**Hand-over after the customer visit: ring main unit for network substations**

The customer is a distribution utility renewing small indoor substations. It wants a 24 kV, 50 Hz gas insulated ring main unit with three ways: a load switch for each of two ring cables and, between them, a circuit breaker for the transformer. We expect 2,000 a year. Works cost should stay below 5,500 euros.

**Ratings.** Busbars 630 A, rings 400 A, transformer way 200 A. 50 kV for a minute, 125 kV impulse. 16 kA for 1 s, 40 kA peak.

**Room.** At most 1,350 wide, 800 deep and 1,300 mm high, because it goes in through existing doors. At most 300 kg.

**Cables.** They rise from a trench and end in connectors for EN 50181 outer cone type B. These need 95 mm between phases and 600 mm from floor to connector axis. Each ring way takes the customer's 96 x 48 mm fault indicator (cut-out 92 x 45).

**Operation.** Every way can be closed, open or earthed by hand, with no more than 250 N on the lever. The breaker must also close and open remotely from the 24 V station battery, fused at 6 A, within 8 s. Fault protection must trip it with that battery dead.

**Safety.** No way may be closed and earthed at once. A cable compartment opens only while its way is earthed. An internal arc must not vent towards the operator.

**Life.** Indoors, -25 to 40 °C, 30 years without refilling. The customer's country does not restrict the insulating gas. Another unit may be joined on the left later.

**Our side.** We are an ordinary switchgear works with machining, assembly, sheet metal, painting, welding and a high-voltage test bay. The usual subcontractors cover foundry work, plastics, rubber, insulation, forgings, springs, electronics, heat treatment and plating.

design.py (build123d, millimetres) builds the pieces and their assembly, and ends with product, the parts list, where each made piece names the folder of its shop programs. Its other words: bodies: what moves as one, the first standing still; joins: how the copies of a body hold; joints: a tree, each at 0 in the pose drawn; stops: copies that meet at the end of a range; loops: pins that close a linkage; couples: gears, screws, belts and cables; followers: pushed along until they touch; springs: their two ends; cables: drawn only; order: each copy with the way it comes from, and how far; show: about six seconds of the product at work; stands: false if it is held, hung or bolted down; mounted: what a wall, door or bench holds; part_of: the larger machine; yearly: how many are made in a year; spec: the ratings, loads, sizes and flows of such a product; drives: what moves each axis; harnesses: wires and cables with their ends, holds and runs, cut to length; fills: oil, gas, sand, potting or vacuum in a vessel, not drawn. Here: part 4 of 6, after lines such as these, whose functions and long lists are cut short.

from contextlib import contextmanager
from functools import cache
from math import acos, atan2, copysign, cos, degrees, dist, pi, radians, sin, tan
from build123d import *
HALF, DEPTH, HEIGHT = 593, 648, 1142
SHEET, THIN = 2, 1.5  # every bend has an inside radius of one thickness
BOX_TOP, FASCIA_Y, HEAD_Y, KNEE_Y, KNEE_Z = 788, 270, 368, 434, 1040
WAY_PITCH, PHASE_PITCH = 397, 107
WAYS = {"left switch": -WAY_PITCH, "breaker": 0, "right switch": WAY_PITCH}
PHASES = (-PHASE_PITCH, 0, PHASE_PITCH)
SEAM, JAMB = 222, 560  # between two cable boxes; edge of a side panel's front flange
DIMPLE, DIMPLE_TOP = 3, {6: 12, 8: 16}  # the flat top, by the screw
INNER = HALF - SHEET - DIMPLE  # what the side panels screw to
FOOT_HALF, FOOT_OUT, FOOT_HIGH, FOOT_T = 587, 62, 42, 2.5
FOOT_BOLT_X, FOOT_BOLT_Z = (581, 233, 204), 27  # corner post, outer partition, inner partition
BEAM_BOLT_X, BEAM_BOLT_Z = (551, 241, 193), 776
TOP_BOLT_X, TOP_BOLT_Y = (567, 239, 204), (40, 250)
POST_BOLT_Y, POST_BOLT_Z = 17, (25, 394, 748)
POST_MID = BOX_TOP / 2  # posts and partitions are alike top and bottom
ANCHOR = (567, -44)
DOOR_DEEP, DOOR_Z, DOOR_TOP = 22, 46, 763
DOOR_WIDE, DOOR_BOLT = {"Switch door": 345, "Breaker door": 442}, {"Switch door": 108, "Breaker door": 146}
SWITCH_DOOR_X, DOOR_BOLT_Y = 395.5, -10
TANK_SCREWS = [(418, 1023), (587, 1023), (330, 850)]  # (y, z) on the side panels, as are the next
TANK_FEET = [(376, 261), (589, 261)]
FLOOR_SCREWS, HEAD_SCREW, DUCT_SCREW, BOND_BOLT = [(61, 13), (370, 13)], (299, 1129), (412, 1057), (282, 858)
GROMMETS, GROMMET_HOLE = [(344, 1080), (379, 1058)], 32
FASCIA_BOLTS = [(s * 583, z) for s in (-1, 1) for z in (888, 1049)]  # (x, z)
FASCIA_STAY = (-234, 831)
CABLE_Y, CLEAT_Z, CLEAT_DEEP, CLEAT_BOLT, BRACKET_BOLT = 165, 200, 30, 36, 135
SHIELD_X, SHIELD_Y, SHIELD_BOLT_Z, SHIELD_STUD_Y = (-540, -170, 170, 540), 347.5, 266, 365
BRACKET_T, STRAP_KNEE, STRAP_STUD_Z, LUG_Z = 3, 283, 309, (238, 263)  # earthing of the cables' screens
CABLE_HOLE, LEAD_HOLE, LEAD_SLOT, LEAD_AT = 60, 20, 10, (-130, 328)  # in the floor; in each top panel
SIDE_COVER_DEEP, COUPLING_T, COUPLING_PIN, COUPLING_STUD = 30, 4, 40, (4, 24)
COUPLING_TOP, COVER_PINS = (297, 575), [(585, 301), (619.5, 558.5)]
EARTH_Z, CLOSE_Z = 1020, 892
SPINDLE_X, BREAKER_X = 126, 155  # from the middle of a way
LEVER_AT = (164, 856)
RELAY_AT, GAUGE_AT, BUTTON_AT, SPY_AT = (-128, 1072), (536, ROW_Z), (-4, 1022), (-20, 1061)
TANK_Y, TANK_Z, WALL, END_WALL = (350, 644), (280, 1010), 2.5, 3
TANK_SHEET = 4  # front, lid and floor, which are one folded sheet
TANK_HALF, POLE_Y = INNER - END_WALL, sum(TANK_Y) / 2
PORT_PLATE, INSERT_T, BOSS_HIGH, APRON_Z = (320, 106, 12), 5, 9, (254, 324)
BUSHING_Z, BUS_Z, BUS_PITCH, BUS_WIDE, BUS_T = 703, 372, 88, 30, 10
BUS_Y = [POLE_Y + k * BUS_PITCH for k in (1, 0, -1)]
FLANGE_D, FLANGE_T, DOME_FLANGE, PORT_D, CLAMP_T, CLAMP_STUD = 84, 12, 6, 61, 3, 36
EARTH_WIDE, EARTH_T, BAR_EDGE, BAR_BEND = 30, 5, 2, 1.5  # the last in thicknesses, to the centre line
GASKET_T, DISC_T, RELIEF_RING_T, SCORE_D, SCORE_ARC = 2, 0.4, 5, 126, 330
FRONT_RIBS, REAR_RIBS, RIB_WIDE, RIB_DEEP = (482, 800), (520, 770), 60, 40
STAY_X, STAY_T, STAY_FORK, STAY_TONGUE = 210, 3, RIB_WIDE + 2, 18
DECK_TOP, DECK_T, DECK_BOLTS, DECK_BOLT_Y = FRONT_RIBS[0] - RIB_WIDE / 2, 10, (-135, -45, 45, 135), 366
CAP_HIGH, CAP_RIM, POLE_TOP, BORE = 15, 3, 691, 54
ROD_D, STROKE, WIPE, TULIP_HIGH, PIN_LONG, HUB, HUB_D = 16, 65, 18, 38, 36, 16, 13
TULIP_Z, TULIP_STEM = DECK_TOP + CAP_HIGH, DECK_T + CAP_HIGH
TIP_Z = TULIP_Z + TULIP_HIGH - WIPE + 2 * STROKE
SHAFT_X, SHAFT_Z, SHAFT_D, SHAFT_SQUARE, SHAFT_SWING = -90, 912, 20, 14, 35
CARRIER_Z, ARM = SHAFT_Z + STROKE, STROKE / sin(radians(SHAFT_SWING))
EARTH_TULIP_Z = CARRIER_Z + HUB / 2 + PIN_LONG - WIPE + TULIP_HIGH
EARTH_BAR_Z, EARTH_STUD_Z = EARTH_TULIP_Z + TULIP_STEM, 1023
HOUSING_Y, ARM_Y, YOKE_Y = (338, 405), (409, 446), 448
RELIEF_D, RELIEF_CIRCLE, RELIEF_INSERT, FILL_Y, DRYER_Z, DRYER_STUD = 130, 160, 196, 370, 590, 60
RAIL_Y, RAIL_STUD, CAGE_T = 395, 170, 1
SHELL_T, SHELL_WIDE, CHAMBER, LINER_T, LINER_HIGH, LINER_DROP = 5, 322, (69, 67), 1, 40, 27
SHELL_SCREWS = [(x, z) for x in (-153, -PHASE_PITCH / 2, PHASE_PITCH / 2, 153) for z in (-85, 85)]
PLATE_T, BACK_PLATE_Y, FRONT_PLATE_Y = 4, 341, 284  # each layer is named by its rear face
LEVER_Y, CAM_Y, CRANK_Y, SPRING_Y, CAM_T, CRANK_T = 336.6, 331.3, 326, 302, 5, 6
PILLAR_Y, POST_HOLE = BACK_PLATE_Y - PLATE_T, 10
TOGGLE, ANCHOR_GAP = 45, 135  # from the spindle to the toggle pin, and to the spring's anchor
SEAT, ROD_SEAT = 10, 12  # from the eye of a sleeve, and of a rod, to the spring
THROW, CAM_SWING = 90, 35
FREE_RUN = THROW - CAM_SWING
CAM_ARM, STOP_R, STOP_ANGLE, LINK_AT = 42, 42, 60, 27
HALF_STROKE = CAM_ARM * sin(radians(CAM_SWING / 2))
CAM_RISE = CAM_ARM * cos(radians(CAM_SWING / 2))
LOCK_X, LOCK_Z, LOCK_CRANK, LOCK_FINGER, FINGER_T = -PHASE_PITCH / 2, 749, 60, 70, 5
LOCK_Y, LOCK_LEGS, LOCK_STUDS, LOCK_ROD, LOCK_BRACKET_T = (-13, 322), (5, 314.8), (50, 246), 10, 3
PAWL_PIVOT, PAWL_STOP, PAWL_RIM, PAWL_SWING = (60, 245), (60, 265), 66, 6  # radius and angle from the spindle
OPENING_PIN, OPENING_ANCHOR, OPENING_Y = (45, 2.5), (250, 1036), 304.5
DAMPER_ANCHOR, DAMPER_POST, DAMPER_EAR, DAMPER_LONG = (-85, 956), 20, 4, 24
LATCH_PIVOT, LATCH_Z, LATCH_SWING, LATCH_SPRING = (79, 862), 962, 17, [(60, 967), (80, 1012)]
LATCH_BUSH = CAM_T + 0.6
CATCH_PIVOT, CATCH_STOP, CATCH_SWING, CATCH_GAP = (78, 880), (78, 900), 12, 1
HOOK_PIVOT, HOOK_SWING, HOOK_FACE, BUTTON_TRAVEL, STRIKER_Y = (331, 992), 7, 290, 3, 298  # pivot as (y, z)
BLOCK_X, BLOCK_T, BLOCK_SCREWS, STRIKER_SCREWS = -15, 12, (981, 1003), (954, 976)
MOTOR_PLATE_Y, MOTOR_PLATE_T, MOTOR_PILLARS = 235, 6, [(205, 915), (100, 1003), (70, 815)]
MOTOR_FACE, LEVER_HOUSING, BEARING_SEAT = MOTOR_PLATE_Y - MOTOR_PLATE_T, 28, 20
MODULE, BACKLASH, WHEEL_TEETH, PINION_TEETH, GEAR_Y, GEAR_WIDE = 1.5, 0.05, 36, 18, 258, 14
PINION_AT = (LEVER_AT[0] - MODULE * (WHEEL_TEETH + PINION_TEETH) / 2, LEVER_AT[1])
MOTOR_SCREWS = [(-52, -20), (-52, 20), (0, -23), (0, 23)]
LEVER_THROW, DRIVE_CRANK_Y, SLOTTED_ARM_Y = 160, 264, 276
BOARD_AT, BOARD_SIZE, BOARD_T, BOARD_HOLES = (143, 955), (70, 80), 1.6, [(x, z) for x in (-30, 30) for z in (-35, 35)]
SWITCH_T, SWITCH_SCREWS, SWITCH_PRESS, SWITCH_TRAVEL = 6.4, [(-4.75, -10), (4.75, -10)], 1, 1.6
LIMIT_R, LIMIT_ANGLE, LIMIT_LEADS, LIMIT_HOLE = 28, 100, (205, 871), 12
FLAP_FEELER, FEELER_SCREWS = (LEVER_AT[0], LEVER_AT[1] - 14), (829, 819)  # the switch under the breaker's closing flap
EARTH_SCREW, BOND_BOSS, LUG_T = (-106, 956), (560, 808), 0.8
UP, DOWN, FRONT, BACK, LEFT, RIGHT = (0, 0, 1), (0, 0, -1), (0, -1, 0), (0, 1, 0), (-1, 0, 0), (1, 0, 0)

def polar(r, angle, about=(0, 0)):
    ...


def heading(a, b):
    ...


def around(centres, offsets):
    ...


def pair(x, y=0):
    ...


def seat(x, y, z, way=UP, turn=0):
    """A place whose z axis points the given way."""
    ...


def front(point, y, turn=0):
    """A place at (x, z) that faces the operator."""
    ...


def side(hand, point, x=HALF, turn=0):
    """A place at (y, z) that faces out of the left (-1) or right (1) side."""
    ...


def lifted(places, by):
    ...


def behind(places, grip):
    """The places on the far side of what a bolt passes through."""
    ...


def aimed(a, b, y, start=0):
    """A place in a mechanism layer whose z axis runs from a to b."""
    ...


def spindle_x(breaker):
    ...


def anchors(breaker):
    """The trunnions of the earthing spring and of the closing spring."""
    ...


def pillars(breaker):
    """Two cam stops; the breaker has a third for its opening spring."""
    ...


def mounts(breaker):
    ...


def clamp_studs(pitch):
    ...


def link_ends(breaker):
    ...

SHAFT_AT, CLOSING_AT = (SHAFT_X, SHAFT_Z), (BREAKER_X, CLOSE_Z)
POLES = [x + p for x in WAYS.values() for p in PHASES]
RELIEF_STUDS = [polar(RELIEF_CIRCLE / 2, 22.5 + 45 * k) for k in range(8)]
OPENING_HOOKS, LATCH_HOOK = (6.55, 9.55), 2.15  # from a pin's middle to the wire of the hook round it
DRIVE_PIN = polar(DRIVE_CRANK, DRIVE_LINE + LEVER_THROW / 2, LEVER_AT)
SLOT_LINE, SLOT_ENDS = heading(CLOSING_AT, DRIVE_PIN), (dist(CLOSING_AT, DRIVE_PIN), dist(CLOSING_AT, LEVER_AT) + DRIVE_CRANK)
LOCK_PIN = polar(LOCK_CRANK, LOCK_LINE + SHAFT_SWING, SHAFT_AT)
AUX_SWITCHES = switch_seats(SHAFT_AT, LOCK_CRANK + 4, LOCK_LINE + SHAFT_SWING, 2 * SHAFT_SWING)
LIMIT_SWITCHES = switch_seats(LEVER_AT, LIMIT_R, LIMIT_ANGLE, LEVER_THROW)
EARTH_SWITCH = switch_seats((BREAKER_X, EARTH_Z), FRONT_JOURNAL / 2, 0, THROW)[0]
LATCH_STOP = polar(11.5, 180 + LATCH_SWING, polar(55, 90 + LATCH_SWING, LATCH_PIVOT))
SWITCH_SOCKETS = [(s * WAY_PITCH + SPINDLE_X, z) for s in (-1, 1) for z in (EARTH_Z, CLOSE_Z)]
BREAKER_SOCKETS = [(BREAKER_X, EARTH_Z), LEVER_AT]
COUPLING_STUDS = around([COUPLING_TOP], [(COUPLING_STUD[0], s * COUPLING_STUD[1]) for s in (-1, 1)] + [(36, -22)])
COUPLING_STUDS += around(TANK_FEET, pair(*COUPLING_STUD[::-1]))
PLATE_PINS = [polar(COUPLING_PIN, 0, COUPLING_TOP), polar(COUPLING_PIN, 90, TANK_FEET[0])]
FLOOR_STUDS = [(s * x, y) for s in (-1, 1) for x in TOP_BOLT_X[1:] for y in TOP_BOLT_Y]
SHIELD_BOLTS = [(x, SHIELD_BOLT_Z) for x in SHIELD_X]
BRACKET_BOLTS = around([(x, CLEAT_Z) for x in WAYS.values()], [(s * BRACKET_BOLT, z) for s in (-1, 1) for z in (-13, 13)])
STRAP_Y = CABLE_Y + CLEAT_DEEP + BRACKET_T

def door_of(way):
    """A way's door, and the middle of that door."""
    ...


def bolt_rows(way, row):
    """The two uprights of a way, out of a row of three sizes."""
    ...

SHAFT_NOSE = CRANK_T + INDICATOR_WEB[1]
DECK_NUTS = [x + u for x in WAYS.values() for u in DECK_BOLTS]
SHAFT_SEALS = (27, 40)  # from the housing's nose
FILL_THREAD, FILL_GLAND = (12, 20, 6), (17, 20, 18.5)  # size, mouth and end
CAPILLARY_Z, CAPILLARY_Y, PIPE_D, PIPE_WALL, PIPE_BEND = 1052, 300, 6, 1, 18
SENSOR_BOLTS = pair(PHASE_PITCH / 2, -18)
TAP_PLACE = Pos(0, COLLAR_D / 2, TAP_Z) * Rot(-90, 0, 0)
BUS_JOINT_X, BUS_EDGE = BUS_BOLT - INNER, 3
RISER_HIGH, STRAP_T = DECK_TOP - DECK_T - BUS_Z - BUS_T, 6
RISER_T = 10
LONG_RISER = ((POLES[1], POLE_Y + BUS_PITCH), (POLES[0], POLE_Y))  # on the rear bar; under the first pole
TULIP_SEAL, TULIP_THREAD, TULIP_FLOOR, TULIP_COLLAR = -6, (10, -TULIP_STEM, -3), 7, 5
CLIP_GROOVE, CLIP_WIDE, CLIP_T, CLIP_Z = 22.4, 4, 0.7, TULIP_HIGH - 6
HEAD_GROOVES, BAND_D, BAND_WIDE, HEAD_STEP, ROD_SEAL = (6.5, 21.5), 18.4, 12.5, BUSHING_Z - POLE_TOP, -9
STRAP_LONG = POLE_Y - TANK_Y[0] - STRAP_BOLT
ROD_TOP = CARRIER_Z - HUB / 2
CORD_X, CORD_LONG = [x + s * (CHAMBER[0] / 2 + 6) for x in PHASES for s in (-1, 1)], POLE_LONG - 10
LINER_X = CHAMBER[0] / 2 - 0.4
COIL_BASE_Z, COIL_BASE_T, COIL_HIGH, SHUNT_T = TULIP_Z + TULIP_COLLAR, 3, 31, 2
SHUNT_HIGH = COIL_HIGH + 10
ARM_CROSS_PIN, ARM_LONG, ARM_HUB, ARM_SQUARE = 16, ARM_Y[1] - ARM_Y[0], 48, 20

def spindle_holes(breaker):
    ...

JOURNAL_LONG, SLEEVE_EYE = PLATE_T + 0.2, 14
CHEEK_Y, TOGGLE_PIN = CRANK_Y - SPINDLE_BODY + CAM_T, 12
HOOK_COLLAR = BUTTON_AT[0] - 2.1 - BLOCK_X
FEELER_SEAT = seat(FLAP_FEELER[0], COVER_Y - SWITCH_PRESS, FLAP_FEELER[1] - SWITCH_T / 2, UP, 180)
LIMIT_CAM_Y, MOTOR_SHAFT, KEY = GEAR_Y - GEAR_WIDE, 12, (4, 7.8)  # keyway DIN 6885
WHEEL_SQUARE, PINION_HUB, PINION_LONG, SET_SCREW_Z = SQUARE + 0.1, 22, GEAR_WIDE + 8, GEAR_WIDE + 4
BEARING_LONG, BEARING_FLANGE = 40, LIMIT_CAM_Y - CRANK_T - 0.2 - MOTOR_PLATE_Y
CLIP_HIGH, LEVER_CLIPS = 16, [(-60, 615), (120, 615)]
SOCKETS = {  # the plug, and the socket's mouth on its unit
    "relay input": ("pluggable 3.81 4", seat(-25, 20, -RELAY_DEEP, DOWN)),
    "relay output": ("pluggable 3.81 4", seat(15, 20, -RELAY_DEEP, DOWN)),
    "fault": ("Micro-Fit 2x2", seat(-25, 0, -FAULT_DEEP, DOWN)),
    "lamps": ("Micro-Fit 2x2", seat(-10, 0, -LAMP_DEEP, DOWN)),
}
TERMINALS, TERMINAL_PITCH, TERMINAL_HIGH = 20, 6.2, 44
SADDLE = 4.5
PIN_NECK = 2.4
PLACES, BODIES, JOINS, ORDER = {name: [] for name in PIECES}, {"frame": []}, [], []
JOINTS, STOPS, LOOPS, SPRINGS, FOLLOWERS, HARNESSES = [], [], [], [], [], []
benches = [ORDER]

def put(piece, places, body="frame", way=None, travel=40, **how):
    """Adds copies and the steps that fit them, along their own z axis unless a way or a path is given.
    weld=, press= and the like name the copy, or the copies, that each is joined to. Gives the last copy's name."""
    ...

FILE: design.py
def together(count):
    """The last steps fit the parts of one bought unit at once."""
    steps = [benches[-1].pop() for _ in range(count)][::-1]
    benches[-1].append({**steps[0], "put": [copy for step in steps for copy in step["put"]]})


@contextmanager
def group(name, way=None, travel=100, path=None):
    """What is put inside is built aside, and fitted as one."""
    benches.append([])
    yield
    steps = benches.pop()
    steps[0] = {"put": steps[0]["put"]} if "put" in steps[0] else steps[0]
    benches[-1] += [{"group": name, "steps": steps}, {"put": ["@" + name], **({"path": path} if path else {"from": list(way), "travel": travel})}]


def joint(name, kind, at, axis, span=None, on="frame", **more):
    """A joint that moves the body of the same name."""
    JOINTS.append({"name": name, "type": kind, "on": on, "moves": name, "at": list(at), "axis": list(axis), **({"range": list(span)} if span else {}), **more})


def stops(name, copy, ends):
    STOPS.extend({"joint": name, "at": at, "between": [copy, other]} for at, other in ends.items())


def loop(first, second, at, along=None):
    slot = {"type": "slot", "along": [cos(radians(along)), 0, sin(radians(along))]} if along is not None else {}
    LOOPS.append({"between": [first, second], "at": at, "axis": list(BACK), **slot})


def point(xz, y):
    return [xz[0], y, xz[1]]


def fronts(points, y):
    return [front(p, y) for p in points]


def bolted(bolt, places, washer="Conical washer", thick=2, travel=35, **how):
    put(washer, places, travel=travel, **how)
    put(bolt, lifted(places, thick), travel=travel, **how)


def studs_of(plate, pitch):
    return [plate * Pos(x, y) for x, y in clamp_studs(pitch)]


BUSHING_ROWS = [front((x, BUSHING_Z), TANK_Y[0]) for x in WAYS.values()]
SENSOR_ROW = BUSHING_ROWS[1]
COVER_ROWS = [seat(x, POLE_Y, TANK_Z[1]) for x in WAYS.values()]
EXTENSION_ROW = side(-1, (POLE_Y, BUS_Z), INNER, 180)
RELIEF = seat(0, POLE_Y, TANK_Z[0], DOWN)
DRYER = seat(TANK_HALF, POLE_Y, DRYER_Z, LEFT)
RAIL = seat(0, RAIL_Y, TANK_Z[1] + BOSS_HIGH)
EARTH_STUD = seat(TANK_HALF, POLE_Y, EARTH_STUD_Z, LEFT)
BETWEEN_POLES = [[0, 0, 35], [-PHASE_PITCH / 2, 0, 0], [0, 270, 0]]
SHIELD_ROW = fronts(SHIELD_BOLTS, SHIELD_Y)
STRAP_X = [x + CLEAT_BOLT for x in WAYS.values()]
STRAP_STUDS = fronts([(x, STRAP_STUD_Z) for x in STRAP_X], SHIELD_Y)


def on(place, points):
    return [place * Pos(x, y) for x, y in points]


def weld_tank():
    """Gas-tight TIG seams; stiffeners, bosses and apron are stitch welded, and the studs set by drawn arc."""
    inside = TANK_Y[0] + TANK_SHEET
    shell = put("Tank shell", front((0, 0), inside))
    with group("deck ledge", BACK, 320):
        ledge = put("Tank stiffener", front((0, FRONT_RIBS[0]), inside + RIB_DEEP), weld=shell)
        put("Hard clinch nut M6", [seat(x, DECK_BOLT_Y, DECK_TOP + WALL) for x in DECK_NUTS], travel=10, press=ledge)
    upper = put("Tank stiffener", front((0, FRONT_RIBS[1]), inside + RIB_DEEP), way=BACK, travel=320, weld=shell)
    for s, rib, z in zip((1, -1), (ledge, upper), REAR_RIBS):
        put("Tank stay", [seat(x - s * STAY_T / 2, 0, z, (s, 0, 0)) for x, _ in pair(STAY_X)], way=BACK, travel=320, weld=rib)
    put("Seal housing", [seat(x + SHAFT_X, HOUSING_Y[0], SHAFT_Z, BACK) for x in WAYS.values()], travel=320, weld=shell)
    put("Fill boss", seat(GAUGE_AT[0], FILL_Y, TANK_Z[1]), weld=shell)
    for row in BUSHING_ROWS + COVER_ROWS:
        put("Weld stud M6x25", studs_of(row, PHASE_PITCH), weld=put("Port plate", row, weld=shell))
    put("Weld stud M6x14", on(RELIEF, RELIEF_STUDS), weld=put("Relief flange", RELIEF, weld=shell))
    feet = [(x + u, z) for way, x in WAYS.items() for u, z in mounts(way == "breaker")]
    put("Weld boss", fronts(feet + [FASCIA_STAY] + pair(*BOND_BOSS), TANK_Y[0]), weld=shell)
    put("Weld boss", [seat(*at, TANK_Z[1]) for at in pair(RAIL_STUD, RAIL_Y) + LEVER_CLIPS], weld=shell)
    apron = put("Tank apron", front((0, 0), TANK_Y[0]), weld=shell)
    put("Hard clinch nut M6", behind(SHIELD_ROW, WALL), press=apron)
    put("Weld stud M10x20", STRAP_STUDS, weld=apron)
    left = put("Left end wall", seat(-INNER, 0, 0, RIGHT), way=LEFT, weld=shell)
    right = put("Right end wall", seat(TANK_HALF, 0, 0, RIGHT), weld=shell)
    put("Weld stud M6x25", studs_of(EXTENSION_ROW, BUS_PITCH), weld=left)
    put("Weld stud M6x14", on(DRYER, pair(DRYER_STUD)), weld=right)
    put("Weld stud M8x22", EARTH_STUD, weld=right)
    for s, wall in ((-1, left), (1, right)):
        put("Hard clinch nut M6", behind([side(s, p, INNER) for p in TANK_SCREWS + TANK_FEET * (s > 0)], END_WALL), press=wall)


def clamp_row(plate, row, pitch, thick):
    put(f"Clamp spacer {thick}", studs_of(row, pitch))
    place = row * Pos(0, 0, thick)
    if row is SENSOR_ROW:
        with group("sensor plate", FRONT, 170):
            put("Hard clinch nut M6", behind(on(place, SENSOR_BOLTS), 0), travel=10, press=put(plate, place))
    else:
        put(plate, place, travel=170)
    put("Nut M6", lifted(studs_of(row, pitch), thick + CLAMP_T))


def fit_bushings(bushing, core, plate, row, pitch):
    """The tap is soft soldered to its screen; both are then cast in with the conductor."""
    ports = on(row, [(-pitch, 0), (0, 0), (pitch, 0)])
    put("Flange seal", lifted(ports, 1.15))
    for port in ports:
        with group(f"{bushing.lower()} {len(PLACES[bushing]) + 1}", tuple(Plane(port).z_dir), 190):
            inserts = [put("Screen ring", port)] if bushing == "Cable bushing" else []
            inserts += [put("Screen tap", port * TAP_PLACE, solder=screen) for screen in inserts] + [put(core, port)]
            put(bushing, port, in_place="poured", overmould=inserts)
    clamp_row(plate, row, pitch, FLANGE_T)


def fit_relief():
    for piece, z in (("Relief gasket", 0), ("Bursting disc", GASKET_T), ("Relief ring", GASKET_T + DISC_T)):
        put(piece, lifted([RELIEF], z))
    put("Nut M6", lifted(on(RELIEF, RELIEF_STUDS), GASKET_T + DISC_T + RELIEF_RING_T))
    put("Desiccant", DRYER)
    put("Desiccant cage", lifted([DRYER], 20))
    put("Nut M6", lifted(on(DRYER, pair(DRYER_STUD)), 1))

def fit_shaft(way, number):
    x, shaft, housing = WAYS[way] + SHAFT_X, f"{way} shaft", f"Seal housing-{number}"
    put("Shaft seal", [seat(x, HOUSING_Y[0] + y, SHAFT_Z, w) for y, w in zip(SHAFT_SEALS, (FRONT, BACK))])
    put("Shaft bush", [seat(x, HOUSING_Y[0] + 15, SHAFT_Z, FRONT), seat(x, HOUSING_Y[1] - 15, SHAFT_Z, BACK)], press=housing)
    tip = polar(ARM, SHAFT_SWING, (x, SHAFT_Z))
    with group(shaft, BACK, 380):
        steel = put("Main shaft", front((x, SHAFT_Z), CRANK_Y, SHAFT_SWING), shaft)
        arm = put("Shaft arm", front((x, SHAFT_Z), ARM_Y[1], SHAFT_SWING), shaft, BACK)
        put("Arm pin", aimed((x, SHAFT_Z), polar(1, SHAFT_SWING + 90, (x, SHAFT_Z)), ARM_Y[0] + ARM_CROSS_PIN, -22.5), shaft, press=[steel, arm])
        put("Yoke pin", seat(tip[0], ARM_Y[1] - 16, tip[1], BACK), shaft, glue=arm)
    put("Shaft circlip", front((x, SHAFT_Z), HOUSING_Y[0] - 0.2), shaft, travel=60)
    joint(shaft, "hinge", (x, sum(HOUSING_Y) / 2, SHAFT_Z), BACK, (0, 2 * SHAFT_SWING))
    joint(f"{way} contacts", "slide", (WAYS[way], POLE_Y, BUSHING_Z), DOWN, (0, 2 * STROKE))
    loop(f"{way} contacts", shaft, point(tip, YOKE_Y + 10), 0)


def fit_tulip(place):
    tulip = put("Tulip contact", place)
    put("Finger clip", lifted([place], CLIP_Z), travel=15, clamp=tulip)
    return tulip


def bar_joint(way, phase):
    """Where a pole is bolted to its bar: L1 to the rear one, L2 to the middle one, L3 to the front one."""
    x = WAYS[way] + PHASES[phase]
    return LONG_RISER[0] if x == POLES[0] else (x, BUS_Y[phase])


def riser_of(way, phase):
    """An outer pole's riser, its thickness, and its bolts to the pole and to the bar."""
    if WAYS[way] + PHASES[phase] == POLES[0]:
        return "Long riser", STRAP_T, "Sems bolt M10x25", "Bolt M10x30"
    return "Riser", RISER_T, "Sems bolt M10x30", "Bolt M10x35"


def fit_poles(way):
    """What is soldered here is silver brazed, with local heat; the tubes are bonded with epoxy."""
    x0, moving, breaker = WAYS[way], f"{way} contacts", way == "breaker"
    with group(f"{way} poles", BACK, 320):
        put("Pole deck", seat(x0, POLE_Y, DECK_TOP - DECK_T))
        for k, x in enumerate(x0 + p for p in PHASES):
            axis = lambda z, w=UP: seat(x, POLE_Y, z, w)
            cap = put("Pole cap", axis(DECK_TOP))
            if breaker:
                with group(f"arc coil {k + 1}", UP):
                    tulip = put("Tulip contact", axis(TULIP_Z))
                    base = put("Coil base", axis(COIL_BASE_Z), solder=tulip)
                    put("Finger clip", axis(TULIP_Z + CLIP_Z), travel=15, clamp=tulip)
                    put("Coil core", axis(COIL_BASE_Z + COIL_BASE_T))
                    put("Core sheath", axis(COIL_BASE_Z + COIL_BASE_T))
                    put("Arc track", axis(COIL_BASE_Z + COIL_BASE_T + COIL_HIGH), solder=put("Arc coil", axis(COIL_BASE_Z + COIL_BASE_T), solder=base))
                    put("Shunt electrode", axis(COIL_BASE_Z + SHUNT_HIGH), travel=60, solder=base)
            else:
                fit_tulip(axis(TULIP_Z))
            if PHASES[k]:
                foot, (piece, t, bolt, _) = bar_joint(way, k), riser_of(way, k)
                put(piece, seat(*foot, BUS_Z + BUS_T, UP, heading(foot, (x, POLE_Y)) - 90), way=DOWN)
                put(bolt, axis(DECK_TOP - DECK_T - t, DOWN), travel=35)
            else:
                put("Riser post", axis(BUS_Z + BUS_T), way=DOWN)
            tube = [] if breaker else put("Puffer tube", axis(DECK_TOP + CAP_RIM), travel=80, glue=cap)
            with group(f"{way} rod {k + 1}", UP):
                if breaker:
                    put("Arcing tip", axis(TIP_Z), moving, DOWN, solder=put("Breaker rod", axis(ROD_TOP), moving))
                else:
                    put("Switch rod", axis(ROD_TOP), moving)
                    put("Puffer piston", axis(TIP_Z + PIN_LONG), moving, DOWN)
                    put("Contact pin", axis(TIP_Z + PIN_LONG, DOWN), moving, travel=70)
            with group(f"{way} head {k + 1}", UP, 310):
                head = put("Pole head", axis(POLE_TOP))
                put("Pole strap", axis(BUSHING_Z), solder=head)
                put("Contact band", [axis(POLE_TOP + z, w) for z, w in zip(HEAD_GROOVES, (DOWN, UP))])
                put("Rod seal", axis(POLE_TOP + ROD_SEAL, DOWN))
                put("Pole cap", axis(POLE_TOP, DOWN), glue=tube)
        if breaker:
            middle = (DECK_TOP + POLE_TOP) / 2
            halves = [seat(x0, POLE_Y, middle, w) for w in (FRONT, BACK)]
            put("Breaker shell", halves[0])
            for s in (-1, 1):
                put("Chamber shield", [seat(x0 + p - s * LINER_X, POLE_Y, middle - LINER_DROP, (s, 0, 0)) for p in PHASES], way=BACK, travel=80)
            put("Chamber seal", [seat(x0 + u, POLE_Y, middle) for u in CORD_X], way=BACK)
            put("Breaker shell", halves[1])
            put("Flange bolt M5", lifted(on(halves[0], SHELL_SCREWS), SHELL_T))
            put("Flange nut M5", lifted(on(halves[1], SHELL_SCREWS), SHELL_T))
        put("Contact carrier", seat(x0, POLE_Y, CARRIER_Z), moving)
    put("Long flange bolt", [seat(x0 + u, DECK_BOLT_Y, DECK_TOP - DECK_T, DOWN) for u in DECK_BOLTS], path=[[0, 0, -130], [0, 320, 0]])
    put("Sems bolt M10x20", [seat(x0 + p, POLE_Y - STRAP_LONG, BUSHING_Z + STRAP_T) for p in PHASES], path=BETWEEN_POLES)
    put("Contact pin", [seat(x0 + p, POLE_Y, CARRIER_Z + HUB / 2) for p in PHASES], moving, travel=90)


def fit_busbars():
    for phase, y in reversed(list(enumerate(BUS_Y))):
        under = [seat(*bar_joint(way, phase), BUS_Z, DOWN) for way in WAYS]
        put("Busbar", seat(0, y, BUS_Z), path=[[30, 0, 0], [0, 0, -30], [0, 270, 0]])
        put("Sems bolt M10x25", seat(BUS_JOINT_X, y, BUS_Z + BUS_T), travel=30)
        if PHASES[phase]:
            for way, place in zip(WAYS, under):
                _, t, _, bolt = riser_of(way, phase)
                put(bolt, behind([place], BUS_T + t), path=[[0, 0, 40]] + BETWEEN_POLES[1 if y < POLE_Y else 2:])
            bolted("Nut M10", under)
        else:
            bolted("Bolt M10x30", under)


def close_tank():
    with group("rear wall", BACK):
        seams = ["Tank shell-1", "Left end wall-1", "Right end wall-1"] + [f"Tank stay-{k + 1}" for k in range(len(PLACES["Tank stay"]))]
        wall = put("Tank rear wall", front((0, sum(TANK_Z) / 2), TANK_Y[1]), weld=seams)
        put("Tank stiffener", [seat(0, TANK_Y[1] - WALL - RIB_DEEP, z, BACK) for z in REAR_RIBS], way=FRONT, weld=wall)
    put("Flange seal", [seat(x, POLE_Y, TANK_Z[1] + 1.15) for x in POLES])
    for k, x in enumerate(POLES):
        with group(f"earthing contact {k + 1}", UP):
            fit_tulip(seat(x, POLE_Y, EARTH_TULIP_Z, DOWN))
            put("Tulip seal", seat(x, POLE_Y, EARTH_TULIP_Z - TULIP_SEAL))
            put("Earthing cover", seat(x, POLE_Y, TANK_Z[1]), travel=70)
    for row in COVER_ROWS:
        clamp_row("Clamp plate", row, PHASE_PITCH, DOME_FLANGE)
    put("Earth bar", seat(0, POLE_Y, EARTH_BAR_Z), path=[[-24, 0, 0], [0, 0, 80]])
    put("Sems bolt M10x25", [seat(x, POLE_Y, EARTH_BAR_Z + EARTH_T) for x in POLES])
    bolted("Nut M8", lifted([EARTH_STUD], EARTH_T), "Washer M8", 1.6, path=[[-20, 0, 0], [0, 170, 0]])
    put("Fill seal", seat(GAUGE_AT[0], FILL_Y, TANK_Z[1] + sum(FILL_GLAND[1:]) / 2))
    valve = put("Fill valve", seat(GAUGE_AT[0], FILL_Y, TANK_Z[1] + 20))
    put("Gauge pipe", seat(GAUGE_AT[0], FILL_Y, CAPILLARY_Z), crimp=valve)  # a compression fitting at each end
    rail = put("Terminal rail", RAIL)
    bolted("Button screw", lifted(on(RAIL, pair(RAIL_STUD)), 1), "Washer M6", 1.6)
    put("Terminal strip", RAIL, snap=rail)


STROKES = {"earthing spindle": FREE_RUN, "earthing cam": CAM_SWING, "closing spindle": FREE_RUN, "closing cam": CAM_SWING}
EARTHED, OPEN, CLOSED = 0, 2, 4


def state(way, done):
    """A way's four joints, after so many of the strokes that lead from earthed to closed."""
    return {f"{way} {name}": stroke * (k < done) for k, (name, stroke) in enumerate(STROKES.items())}


def before(way, stroke):
    """The way's other three joints, as a stroke begins."""
    return {name: value for k, (name, value) in enumerate(state(way, stroke).items()) if k != stroke}


def fit_toggle(way, earthing, stop):
    """Cam, spindle with its crank, and the springs on their guide. Past dead centre they throw the cam, and hold it on its stop."""
    breaker, job = way == "breaker", f"{way} {'earthing' if earthing else 'closing'}"
    trips, cam_body, spindle_body = breaker and not earthing, f"{job} cam", f"{job} spindle"
    centre = (WAYS[way] + spindle_x(breaker), EARTH_Z if earthing else CLOSE_Z)
    sense = -1 if earthing else 1
    toggle, anchor = polar(TOGGLE, 180 + sense * THROW / 2, centre), around([(WAYS[way], 0)], anchors(breaker))[not earthing]
    flipped = front(centre, CAM_Y - CAM_T, -CAM_SWING / 2) * Rot(180, 0, 0)
    with group(cam_body, FRONT):
        plate = put("Breaker cam" if trips else "Cam", flipped if earthing else front(centre, CAM_Y, CAM_SWING / 2), cam_body)
        pins = [(centre[0] - HALF_STROKE, centre[1] + sense * CAM_RISE)] + [polar(*PAWL_PIVOT, centre)] * trips
        put("Dowel 10x10", fronts(pins, CAM_Y + 5), cam_body, press=plate)
        if trips:
            stops("trip pawl", "Trip pawl-1", dict.fromkeys((0, PAWL_SWING), put("Dowel 5x10", front(polar(*PAWL_STOP, centre), CAM_Y + 5), cam_body, press=plate)))
            put("Spring post", front(polar(*OPENING_PIN, centre), CAM_Y), cam_body, press=plate)
    with group(spindle_body, FRONT):
        place = front(centre, CRANK_Y, -THROW * earthing)
        shaft = put(f"Breaker {job.split()[-1]} spindle" if breaker else "Switch spindle", place, spindle_body)
        crank = put("Earthing crank" if earthing else "Closing crank", place, spindle_body, BACK, press=shaft)
        cheek = put("Crank cheek", lifted([place], CRANK_Y - CHEEK_Y), spindle_body, travel=150, press=shaft)
        line = tuple(Plane(aimed(toggle, anchor, SPRING_Y)).z_dir)
        put("Closing spring rod" if trips else "Spring rod", aimed(toggle, anchor, SPRING_Y), f"{job} rod")
        toggle_pin = put("Dowel 12x50", front(toggle, LEVER_Y - 0.6), spindle_body, travel=60, press=[crank, cheek])
        nest = ("Inner closing spring", "Closing spring") if trips else ("Inner toggle spring", "Toggle spring")
        springs = [put(piece, aimed(anchor, toggle, SPRING_Y, SEAT), f"{job} rod", line, 100) for piece in nest]
        with group(f"{job} sleeve", line, 70):
            trunnion = put("Spring trunnion", front(anchor, PILLAR_Y), f"{job} sleeve")
            put("Spring sleeve", aimed(anchor, toggle, SPRING_Y), f"{job} sleeve", FRONT, press=trunnion)
    put("Flange bolt", behind([front(anchor, PILLAR_Y)], JOURNAL_LONG), f"{job} sleeve")
    axis, start = (FRONT, EARTHED) if earthing else (BACK, OPEN)
    joint(cam_body, "hinge", point(centre, CAM_Y), axis, (0, CAM_SWING), after=before(way, start + 1))
    joint(spindle_body, "hinge", point(centre, CAM_Y), axis, (0, FREE_RUN), cam_body, after=before(way, start))
    joint(f"{job} sleeve", "hinge", point(anchor, SPRING_Y), BACK)
    squeeze = dist(anchor, toggle) - dist(anchor, centre) + TOGGLE
    joint(f"{job} rod", "slide", point(polar(45, heading(anchor, toggle), anchor), SPRING_Y), line, (0, squeeze), f"{job} sleeve")
    loop(f"{job} rod", spindle_body, point(toggle, SPRING_Y))
    stops(cam_body, plate, {0: stop, CAM_SWING: stop})
    stops(spindle_body, toggle_pin, {0: plate, FREE_RUN: "Trip pawl-1" if trips else plate})
    if trips:
        FOLLOWERS.append({"joint": "return catch", "between": ["Return catch-1", toggle_pin], "toward": -1})
    SPRINGS.extend({"copy": spring, "from": [f"{job} sleeve", point(polar(SEAT, heading(anchor, toggle), anchor), SPRING_Y)],
                    "to": [f"{job} rod", point(polar(ROD_SEAT, heading(toggle, anchor), toggle), SPRING_Y)]} for spring in springs)


def fit_latch(plate):
    """Pawl and latch lie on the back plate, under the link."""
    put("Dowel 5x20", front(BUTTON_AT, BACK_PLATE_Y), press=plate)
    put("Anchor pin 5x16", front(LATCH_SPRING[1], LEVER_Y + PLATE_T), press=plate)
    rest = put("Dowel 5x10", front(LATCH_STOP, BACK_PLATE_Y + 0.6), press=plate)
    pawl = put("Trip pawl", front(CLOSING_AT, LEVER_Y), "trip pawl", travel=70)
    with group("trip latch", FRONT):
        latch = put("Trip latch", front(LATCH_PIVOT, LEVER_Y), "trip latch")
        put("Anchor pin 5x12", front(LATCH_SPRING[0], LEVER_Y), "trip latch", press=latch)
        limit = put("Dowel 5x10", front(CATCH_STOP, LEVER_Y), "trip latch", press=latch)
        put("Latch bush", front(CATCH_PIVOT, LEVER_Y - CAM_T), "trip latch")
        catch = put("Return catch", front(CATCH_PIVOT, CAM_Y), "return catch")
        put("Screw M6x10", front(CATCH_PIVOT, LEVER_Y - CAM_T - LATCH_BUSH), "trip latch")
    put("Latch bush", front(LATCH_PIVOT, PILLAR_Y))
    put("Flange bolt", front(LATCH_PIVOT, PILLAR_Y - LATCH_BUSH))
    put("Nut M6", behind([front(LATCH_PIVOT, PILLAR_Y)], PLATE_T))
    freed = {"trip hook": HOOK_SWING}
    joint("trip latch", "hinge", point(LATCH_PIVOT, LEVER_Y - 2), FRONT, (0, LATCH_SWING), after=freed)
    joint("trip pawl", "hinge", point(polar(*PAWL_PIVOT, CLOSING_AT), LEVER_Y - 2), FRONT, (0, PAWL_SWING), "breaker closing cam",
          after={**freed, "trip latch": LATCH_SWING}, holds_by=[pawl, latch])
    joint("return catch", "hinge", point(CATCH_PIVOT, CAM_Y - 2), FRONT, (0, CATCH_SWING), "trip latch")
    stops("trip latch", latch, {0: pawl, LATCH_SWING: rest})
    stops("return catch", catch, dict.fromkeys((0, CATCH_SWING), limit))


def hang_spring(piece, body, pins, hooks, y):
    """A spring that pulls: one hook goes round a pin of the body, the other round a pin of the frame."""
    a, b = [polar(s * beyond, heading(*pins), at) for s, beyond, at in zip((-1, 1), hooks, pins)]
    SPRINGS.append({"copy": put(piece, aimed(a, b, y) * Rot(0, 0, 90), way=FRONT), "from": [body, point(a, y)], "to": ["frame", point(b, y)]})


def fit_trip_gear(plate):
    """Hook and striker."""
    (y, z), x = HOOK_PIVOT, BUTTON_AT[0]
    hang_spring("Latch spring", "trip latch", LATCH_SPRING, (LATCH_HOOK, LATCH_HOOK), LEVER_Y - 12 + PIN_NECK)
    SPRINGS.append({"copy": put("Hook spring", front(BUTTON_AT, PILLAR_Y)),
                    "from": ["frame", point(BUTTON_AT, PILLAR_Y)], "to": ["trip hook", point(BUTTON_AT, HOOK_FACE + 8)]})
    with group("trip block", FRONT):
        holder = put("Trip block", seat(BLOCK_X, 0, 0, RIGHT))
        put("Hook pin", seat(BLOCK_X, y, z, RIGHT), press=holder)
        put("Striker", seat(x, STRIKER_Y, z), way=RIGHT)
        put("Striker plunger", seat(x, STRIKER_Y, z), "striker")
        together(2)
        put("Screw M3x16", [seat(BLOCK_X - BLOCK_T, STRIKER_Y, h, LEFT) for h in STRIKER_SCREWS])
        hook = put("Trip hook", seat(x, y, z, RIGHT), "trip hook")
        put("Hook clip", seat(BLOCK_X + HOOK_COLLAR + 4.2, y, z, RIGHT), way=FRONT, travel=10)
    put("Screw M4x12", [seat(BLOCK_X - BLOCK_T / 2, BACK_PLATE_Y, h, BACK) for h in BLOCK_SCREWS])
    joint("trip hook", "hinge", (x, y, z), LEFT, (0, HOOK_SWING))
    joint("striker", "slide", (x, STRIKER_Y, z - 16), UP, (0, 3.8), after={"trip hook": HOOK_SWING})
    stops("trip hook", hook, {0: "Trip latch-1", HOOK_SWING: plate})


LEADS = {}


def fit_switch(name, place, cam, pressed, hand):
    """A micro switch, whose leads leave by its left (-1) or right (1) end."""
    push, axes = SWITCH_PRESS * pressed, Plane(place)
    case = put("Micro switch", place)
    plunger = put("Switch plunger", place * Pos(0, -push), name)
    together(2)
    put("Screw M2x10", lifted(on(place, SWITCH_SCREWS), SWITCH_T))
    joint(name, "slide", axes.from_local_coords((0, -5, SWITCH_T / 2)), -axes.y_dir, (-push, SWITCH_TRAVEL - push))
    FOLLOWERS.append({"joint": name, "between": [plunger, cam], "toward": -1})
    LEADS[name] = {"on": case, "by": "lead", "at": list(axes.from_local_coords((10 * hand, -12, SWITCH_T / 2))),
                   "out": list(axes.x_dir * hand), "row": list(axes.y_dir), "pitch": 2}


def fit_mechanism(way, number):
    x0, breaker = WAYS[way], way == "breaker"
    kind, here = "Breaker" if breaker else "Switch", lambda points: around([(x0, 0)], points)
    spindles, posts, (crank_end, lever_end) = here(spindle_holes(breaker)), here(pillars(breaker)), here(link_ends(breaker))
    foot, axle = (lever_end[0], lever_end[1] - LINK_AT), (x0 + SHAFT_X, SHAFT_Z)
    damper_foot = fronts(here([DAMPER_ANCHOR]), PILLAR_Y)
    with group(f"{way} mechanism", FRONT):
        plate = put(f"{kind} back plate", front((x0, 0), BACK_PLATE_Y))
        put("Rear bush", behind(fronts(spindles, PILLAR_Y), 0), way=FRONT, press=plate)
        columns = [put("Pillar", front(p, PILLAR_Y)) for p in posts]
        put("Flange bolt", behind(fronts(posts, BACK_PLATE_Y), 0))
        put("Damper post", damper_foot)
        put("Nut M6", behind(damper_foot, PLATE_T))
        for job, (nose, turn) in zip(("earthed", "closed"), AUX_SWITCHES):
            fit_switch(f"{way} {job} signal", front(here([nose])[0], PILLAR_Y, turn), f"Dowel 8x26-{number}", job == "earthed", -1)
        if breaker:
            fit_latch(plate)
        put("Floating lever", front(foot, LEVER_Y), f"{way} floating lever", travel=70)
        with group(f"{way} link", FRONT):
            rod = put(f"{kind} link", front(crank_end, CAM_Y, heading(crank_end, lever_end)), f"{way} link")
            put("Dowel 10x10", front(lever_end, CAM_Y + 5), f"{way} link", press=rod)
            put("Dowel 10x16", front(crank_end, CAM_Y + 5), f"{way} link", press=rod)  # the back plate keeps it in the crank's eye
        if breaker:
            fit_trip_gear(plate)
        fit_toggle(way, True, columns[0])
        fit_toggle(way, False, columns[1])
        if breaker:
            eye = polar(*OPENING_PIN, CLOSING_AT)
            hang_spring("Opening spring", "breaker closing cam", (eye, OPENING_ANCHOR), OPENING_HOOKS, OPENING_Y)
        with group(f"{way} front plate", FRONT, 150):
            lid = put(f"{kind} front plate", front((x0, 0), FRONT_PLATE_Y))
            if breaker:
                put("Motor spacer", fronts(MOTOR_PILLARS, FRONT_PLATE_Y - PLATE_T), weld=lid)  # TIG plug welds
            put("Front bush", fronts(spindles, FRONT_PLATE_Y), way=BACK, press=lid)
        put("Plate screw", fronts(posts, FRONT_PLATE_Y - PLATE_T))
        for job, at in zip(("earthing", "closing"), here(anchors(breaker))):
            put("Plate screw", front(at, FRONT_PLATE_Y - JOURNAL_LONG), f"{way} {job} sleeve")
    put("Short flange bolt", fronts(here(mounts(breaker)), PILLAR_Y), travel=70)
    with group(f"{way} shaft crank", FRONT):
        put("Dowel 8x26", fronts(here([LOCK_PIN]), PILLAR_Y - 1), f"{way} shaft", press=put("Shaft crank", front(axle, CRANK_Y, SHAFT_SWING), f"{way} shaft"))
    put("Damper", front(axle, CRANK_Y - CRANK_T))
    put("Damper rotor", front(axle, CRANK_Y - CRANK_T, SHAFT_SWING), f"{way} shaft")
    together(2)
    put("Short flange bolt", lifted(damper_foot, DAMPER_POST + DAMPER_EAR))
    put("Position indicator", front(axle, CRANK_Y - CRANK_T), f"{way} shaft")
    put("Flange bolt", front(axle, CRANK_Y - SHAFT_NOSE), f"{way} shaft")
    joint(f"{way} floating lever", "hinge", point(foot, LEVER_Y - 2), BACK, on=f"{way} closing cam")
    joint(f"{way} link", "hinge", point(lever_end, LEVER_Y - 2), BACK, on=f"{way} floating lever")
    loop(f"{way} floating lever", f"{way} earthing cam", point((foot[0], EARTH_Z - CAM_RISE), LEVER_Y - 2), 90)
    loop(f"{way} link", f"{way} shaft", point(crank_end, CRANK_Y - 2))


def fit_motor():
    face = MOTOR_FACE
    put("Slotted arm", front(CLOSING_AT, SLOTTED_ARM_Y), "breaker closing spindle", press="Breaker closing spindle-1")
    with group("motor drive", FRONT, 140):
        plate = put("Motor plate", front((0, 0), MOTOR_PLATE_Y))
        housing = put("Lever housing", front(LEVER_AT, MOTOR_PLATE_Y), weld=plate)  # TIG
        put("Lever bearing", front(LEVER_AT, MOTOR_PLATE_Y), way=BACK, travel=60, press=housing)
        put("Front bush", front((BREAKER_X, EARTH_Z), MOTOR_PLATE_Y), way=BACK, press=plate)
        feet = fronts(around([BOARD_AT], BOARD_HOLES), MOTOR_PLATE_Y)
        put("Standoff", feet, way=BACK, press=plate)
        put("Control board", front(BOARD_AT, MOTOR_PLATE_Y - 12))
        put("Screw M3x8", lifted(feet, 12 + BOARD_T))
        put("Lead bush", behind([front(LIMIT_LEADS, face)], 0), way=FRONT, press=plate)
        for job, hand, (nose, turn) in zip(("open", "closed"), (1, -1), LIMIT_SWITCHES):
            fit_switch(f"{job} limit", front(nose, MOTOR_PLATE_Y, turn) * Rot(0, 180, 0), "Limit cam-1", job == "open", hand)
        fit_switch("earthed cut-out", front(EARTH_SWITCH[0], face, EARTH_SWITCH[1]), "Breaker earthing spindle-1", True, -1)
        with group("flap feeler", FRONT, 80):
            put("Feeler bracket", lifted([FEELER_SEAT], -SHEET))
            fit_switch("lever cut-out", FEELER_SEAT, f"Socket flap-{len(SWITCH_SOCKETS + BREAKER_SOCKETS)}", True, -1)
            put("Nut M2", behind(on(FEELER_SEAT, SWITCH_SCREWS), SHEET))
        put("Screw M4x8", fronts([(FLAP_FEELER[0], z) for z in FEELER_SCREWS], face - SHEET))
        put("Gear motor", front(PINION_AT, face))
        output = front(PINION_AT, GEAR_Y, 180 / PINION_TEETH)
        put("Motor shaft", output, "motor")
        together(2)
        put("Flange bolt", behind(fronts(around([PINION_AT], MOTOR_SCREWS), MOTOR_PLATE_Y), 0))
        put("Motor pinion", output, "motor", BACK)
        put("Set screw", output * Pos(0.01 - PINION_HUB / 2, 0, SET_SCREW_Z) * Rot(0, -90, 0), "motor", travel=15)
        with group("lever spindle", BACK, 130):
            shaft = put("Lever spindle", front(LEVER_AT, DRIVE_CRANK_Y), "lever spindle")
            put("Limit cam", front(LEVER_AT, LIMIT_CAM_Y), "lever spindle", BACK, press=shaft)
            put("Drive wheel", front(LEVER_AT, GEAR_Y), "lever spindle", BACK)
            crank = put("Drive crank", front(LEVER_AT, DRIVE_CRANK_Y), "lever spindle", BACK, press=shaft)
            put("Dowel 10x18", front(DRIVE_PIN, SLOTTED_ARM_Y), "lever spindle", BACK, press=crank)
            put("Die block", front(DRIVE_PIN, SLOTTED_ARM_Y, SLOT_LINE), "die block", BACK)
        put("Spindle circlip", front(LEVER_AT, MOTOR_PLATE_Y - BEARING_LONG - 0.2), "lever spindle", travel=60)
    put("Flange bolt", fronts(MOTOR_PILLARS, face), travel=60)
    joint("lever spindle", "hinge", point(LEVER_AT, face), BACK, (0, LEVER_THROW))
    joint("motor", "hinge", point(PINION_AT, face), BACK)
    pin_at = point(DRIVE_PIN, SLOTTED_ARM_Y - CAM_T / 2)
    joint("die block", "slide", pin_at, point(polar(1, SLOT_LINE), 0), (0, SLOT_ENDS[1] - SLOT_ENDS[0]), "breaker closing spindle")
    loop("die block", "lever spindle", pin_at)


def upright(x, hand):
    """The place of a post or partition whose flanges point to the right (1) or left (-1)."""
    return seat(x, 0, POST_MID, (hand, 0, 0))


def fit_cable_box():
    wall = SHIELD_Y - SHEET
    with group("cable box", FRONT, 400):
        floor = put("Floor plate", seat(0, 0, 0))
        studs, rear = [[seat(x, y, 0) for x, y in row] for row in (FLOOR_STUDS, [(x, SHIELD_STUD_Y) for x in SHIELD_X])]
        put("Stud M6x12", studs + rear, way=DOWN, press=floor)
        put("Clinch nut M6", behind([side(s, p, INNER) for s in (-1, 1) for p in FLOOR_SCREWS], SHEET), travel=10, press=floor)
        with group("arc shield", UP):
            put("Clinch nut M6", behind(fronts(BRACKET_BOLTS, wall), SHEET), press=put("Arc shield", front((0, 0), SHIELD_Y)))
            put("Cable bracket", [seat(x, CABLE_Y + CLEAT_DEEP, CLEAT_Z, BACK) for x in WAYS.values()], way=FRONT)
            put("Flange bolt", fronts(BRACKET_BOLTS, wall - BRACKET_T))
            cleats = fronts([(x, CLEAT_Z) for x in POLES], CABLE_Y + CLEAT_DEEP)
            bolts = [b for cleat in cleats for b in on(cleat, pair(CLEAT_BOLT))]
            put("Cable cleat", cleats)
            put("Bolt M8x60", lifted(bolts, 44), travel=70)
            lugs = fronts([(x, z) for x in STRAP_X for z in LUG_Z], STRAP_Y)
            put("Earth strap", [seat(x, 0, 0) for x in STRAP_X], path=[[0, 16, 0], [0, 0, 120]])
            put("Nut M8", [nut for b in bolts for nut in behind([b], BRACKET_T + EARTH_T * (round(b.position.X) in STRAP_X))])
            put("Bolt M10x25", behind(lugs, EARTH_T))
            put("Flange nut M10", lugs, travel=35)
        put("Nut M6", lifted(rear, 2 * SHEET))
        put("Cable sleeve", [seat(x, CABLE_Y, 0) for x in POLES], press=floor)
        for s in (-1, 1):
            for k, piece, hand in ((1, "Outer partition", s), (2, "Inner partition", -s)):
                with group(f"{piece.lower()} {len(PLACES[piece]) + 1}", path=[[0, 0, 50], [0, -400, 0]]):
                    nuts = behind(fronts([(s * FOOT_BOLT_X[k], FOOT_BOLT_Z), (s * BEAM_BOLT_X[k], BEAM_BOLT_Z)], SHEET), THIN)
                    nuts += behind([seat(s * TOP_BOLT_X[k], y, BOX_TOP - SHEET) for y in TOP_BOLT_Y], THIN)
                    put("Clinch nut M6", nuts, travel=10, press=put(piece, upright(s * SEAM, hand)))
                feet = [seat(s * TOP_BOLT_X[k], y, SHEET + THIN) for y in TOP_BOLT_Y]
                put("Nut M6", feet, path=[[0, 0, 60], [50 * hand, 0, 0], [0, -300, 0]])
    put("Flange bolt", lifted(SHIELD_ROW, SHEET), travel=380)
    put("Flange nut M10", lifted(STRAP_STUDS, EARTH_T), travel=380)


def fit_side(s, piece):
    bolts = [side(s, (POST_BOLT_Y, z)) for z in POST_BOLT_Z]
    with group(piece.lower(), (s, 0, 0)):
        panel = put(piece, seat(s * HALF, 0, 0, RIGHT))
        nuts = [seat(s * TOP_BOLT_X[0], y, BOX_TOP - SHEET) for y in TOP_BOLT_Y] + [side(s, BOND_BOLT)]
        put("Clinch nut M6", behind(nuts + fronts([p for p in FASCIA_BOLTS if p[0] * s > 0], FASCIA_Y), SHEET), travel=10, press=panel)
        if s < 0:
            put("Stud M5x20", [side(s, p, HALF - SHEET) for p in COUPLING_STUDS], way=RIGHT, press=panel)
            put("Stud M6x20", [side(s, p, HALF - SHEET) for p in PLATE_PINS + COVER_PINS], way=RIGHT, press=panel)
        put("Grommet", [side(s, p) for p in GROMMETS], snap=panel)
        with group(f"corner post {len(PLACES['Corner post']) + 1}", (-s, 0, 0)):
            nuts = fronts([(s * FOOT_BOLT_X[0], FOOT_BOLT_Z), (s * BEAM_BOLT_X[0], BEAM_BOLT_Z)], 0)
            put("Clinch nut M6", behind(nuts + bolts, 2 * SHEET), travel=3, press=put("Corner post", upright(s * (HALF - SHEET), -s)))
        put("Flange bolt", bolts + [side(s, BOND_BOLT)])
    put("Button screw", [side(s, p, HALF - DIMPLE) for p in TANK_SCREWS + FLOOR_SCREWS + TANK_FEET * (s > 0)])


def fit_extension():
    for k, port in enumerate(on(EXTENSION_ROW, [(-BUS_PITCH, 0), (0, 0), (BUS_PITCH, 0)]), 1):
        with group(f"extension plug {k}", LEFT):
            put("Plug core", port, travel=80, press=put("Extension plug", port))
    put("Coupling plate", [side(-1, COUPLING_TOP), side(-1, TANK_FEET[0], turn=-90)])
    put("Short coupling plate", side(-1, TANK_FEET[1], turn=-90))
    put("Nut M5", [side(-1, p, HALF + COUPLING_T) for p in COUPLING_STUDS])
    for bolt, points, grip in (("Bolt M8x16", [COUPLING_TOP], SHEET), ("Bolt M8x25", TANK_FEET, HALF - TANK_HALF)):
        bolted(bolt, [side(-1, p, HALF + COUPLING_T) for p in points], "Washer M8", 1.6)
        put("Nut M8", behind([side(-1, p) for p in points], grip), travel=20)
    put("Side cover", seat(-HALF - SIDE_COVER_DEEP, 0, 0, RIGHT), way=LEFT)
    put("Coupling pin", [side(-1, p, HALF + COUPLING_T) for p in PLATE_PINS] + [side(-1, p, HALF + SHEET) for p in COVER_PINS])

def fit_feet():
    rear = DEPTH - SHEET
    put("Foot", seat(0, 0, 0), way=FRONT)
    put("Flange bolt", fronts([(s * x, FOOT_BOLT_Z) for s in (-1, 1) for x in FOOT_BOLT_X], -FOOT_T))
    put("Foot", seat(0, rear, 0), way=DOWN, travel=60)
    bolts = [seat(x, DEPTH, z, BACK) for x, z in pair(FOOT_BOLT_X[0], FOOT_BOLT_Z)]
    put("Flange bolt", bolts)
    for s, nut in zip((-1, 1), behind(bolts, SHEET + FOOT_T)):
        put("Nut M6", nut, path=[[0, -20, 0], [-s * 50, 0, 60], [0, 100, 0]])
    for foot, out in ((0, -100), (rear, 100)):
        for s in (-1, 1):
            bolted("Floor bolt", [seat(s * ANCHOR[0], foot + ANCHOR[1], FOOT_T)], "Floor washer", path=[[0, 0, 90], [-s * 50, out, 0]])


def door_bolts(way):
    piece, x = door_of(way)
    return [seat(x + u, y, DOOR_TOP) for u, y in pair(DOOR_BOLT[piece], DOOR_BOLT_Y)]


def fit_top_panel(way, piece):
    x0, lock = WAYS[way], f"{way} door lock"
    axis, crank_pin = around([(x0, 0)], [(LOCK_X, LOCK_Z), LOCK_PIN])
    studs = [seat(axis[0], y, BOX_TOP, DOWN) for y in LOCK_STUDS]
    with group(piece.lower(), FRONT, 380):
        panel = put(piece, seat(x0, 0, BOX_TOP - SHEET))
        put("Stud M6x12", studs, way=UP, press=panel)
        put("Clinch nut M6", behind(door_bolts(way), 2 * SHEET), press=panel)
        put("Lead grommet", seat(x0 + LEAD_AT[0], LEAD_AT[1], BOX_TOP), snap=panel)
        with group(lock, path=[[0, 0, -12], [0, 380, 0]]):
            rod = put("Lock rod", seat(axis[0], 0, LOCK_Z, BACK), lock)
            put("Lock lever", front(axis, LOCK_LEGS[1] + 0.2 + PLATE_T, heading(axis, crank_pin)), lock, BACK, weld=rod)  # TIG
            put("Lock bracket", seat(axis[0], 0, BOX_TOP - SHEET - LOCK_BRACKET_T), way=FRONT, travel=340)
            put("Push-on washer", front(axis, LOCK_LEGS[0] - 0.2), lock, press=rod)
            put("Lock finger", front(axis, LOCK_Y[0] + FINGER_T), lock, weld=rod)  # TIG
        put("Nut M6", lifted(studs, SHEET + LOCK_BRACKET_T), path=[[0, 0, -12], [40, 0, 0]])
    put("Flange bolt", [seat(x, TOP_BOLT_Y[0], BOX_TOP) for x in bolt_rows(way, TOP_BOLT_X)])
    put("Flange bolt", fronts([(x, BEAM_BOLT_Z) for x in bolt_rows(way, BEAM_BOLT_X)], 0))
    joint(lock, "hinge", point(axis, 150), FRONT)
    loop(lock, f"{way} shaft", point(crank_pin, LOCK_LEGS[1] + 2), heading(axis, crank_pin))


SENSORS = SENSOR_ROW * Pos(0, 0, FLANGE_T + CLAMP_T)
LID_TIE_Y, TAIL_X = 364, -166
SIGNAL, PHASE_COLOURS = "AWG22", {"L1": "brown", "L2": "black", "L3": "grey"}


def harness(name, after):
    HARNESSES.append({"name": name, "after": after, "ends": {}, "holds": {}, "runs": [], "wires": [], "cables": []})
    return [HARNESSES[-1][key] for key in ("ends", "holds", "runs", "wires", "cables")]


def tie(bundle, place, carrier="Tank shell-1"):
    """A mount, and the tie that holds a bundle of this diameter on it."""
    mount, axes = put("Tie mount", place, travel=25, glue=carrier), Plane(place)
    return {"tie": mount, "at": list(axes.offset(SADDLE + bundle / 2).origin), "along": list(axes.x_dir)}


def on_wall(bundle, x, z, turn=0):
    return tie(bundle, front((x, z), TANK_Y[0], turn))


def on_lid(x):
    return tie(6, seat(x, LID_TIE_Y, TANK_Z[1]))


def nearest(piece, place):
    """The copy of a piece that lies nearest to a place."""
    gaps = [(other.position - place.position).length for other in PLACES[piece]]
    return f"{piece}-{gaps.index(min(gaps)) + 1}"


def lug(screw, d, place, under, out):
    """A ring lug on a piece, and the screw or nut that clamps it."""
    put(screw, lifted([place], LUG_T), travel=15)
    return {"on": nearest(under, place), "by": f"ring M{d}", "at": list(place.position), "out": list(out), "row": list(Plane(place).z_dir)}


def plugged(copy, place, socket, after="Gas gauge-1"):
    """The instruments are plugged in from behind, once the fascia is on."""
    plug, mouth = SOCKETS[socket][0], Plane(place * SOCKETS[socket][1])
    return {"on": copy, "by": plug, "at": list(mouth.origin), "out": list(mouth.z_dir), "row": list(mouth.x_dir), "after": after}


def terminals(first):
    """Four neighbours of the strip, or their middle two; the station's cables take their rear clamps."""
    at = RAIL * Pos(TERMINAL_PITCH * (first + 1 - TERMINALS / 2), -8, TERMINAL_HIGH)
    return {"on": "Terminal strip-1", "by": "ferrule", "at": list(at.position), "out": list(UP), "row": list(RIGHT), "pitch": TERMINAL_PITCH}


def over_the_strip(end):
    x, y, z = end["at"]
    return [[x, LID_TIE_Y, z - 12], [x, y - 12, z + 24]]
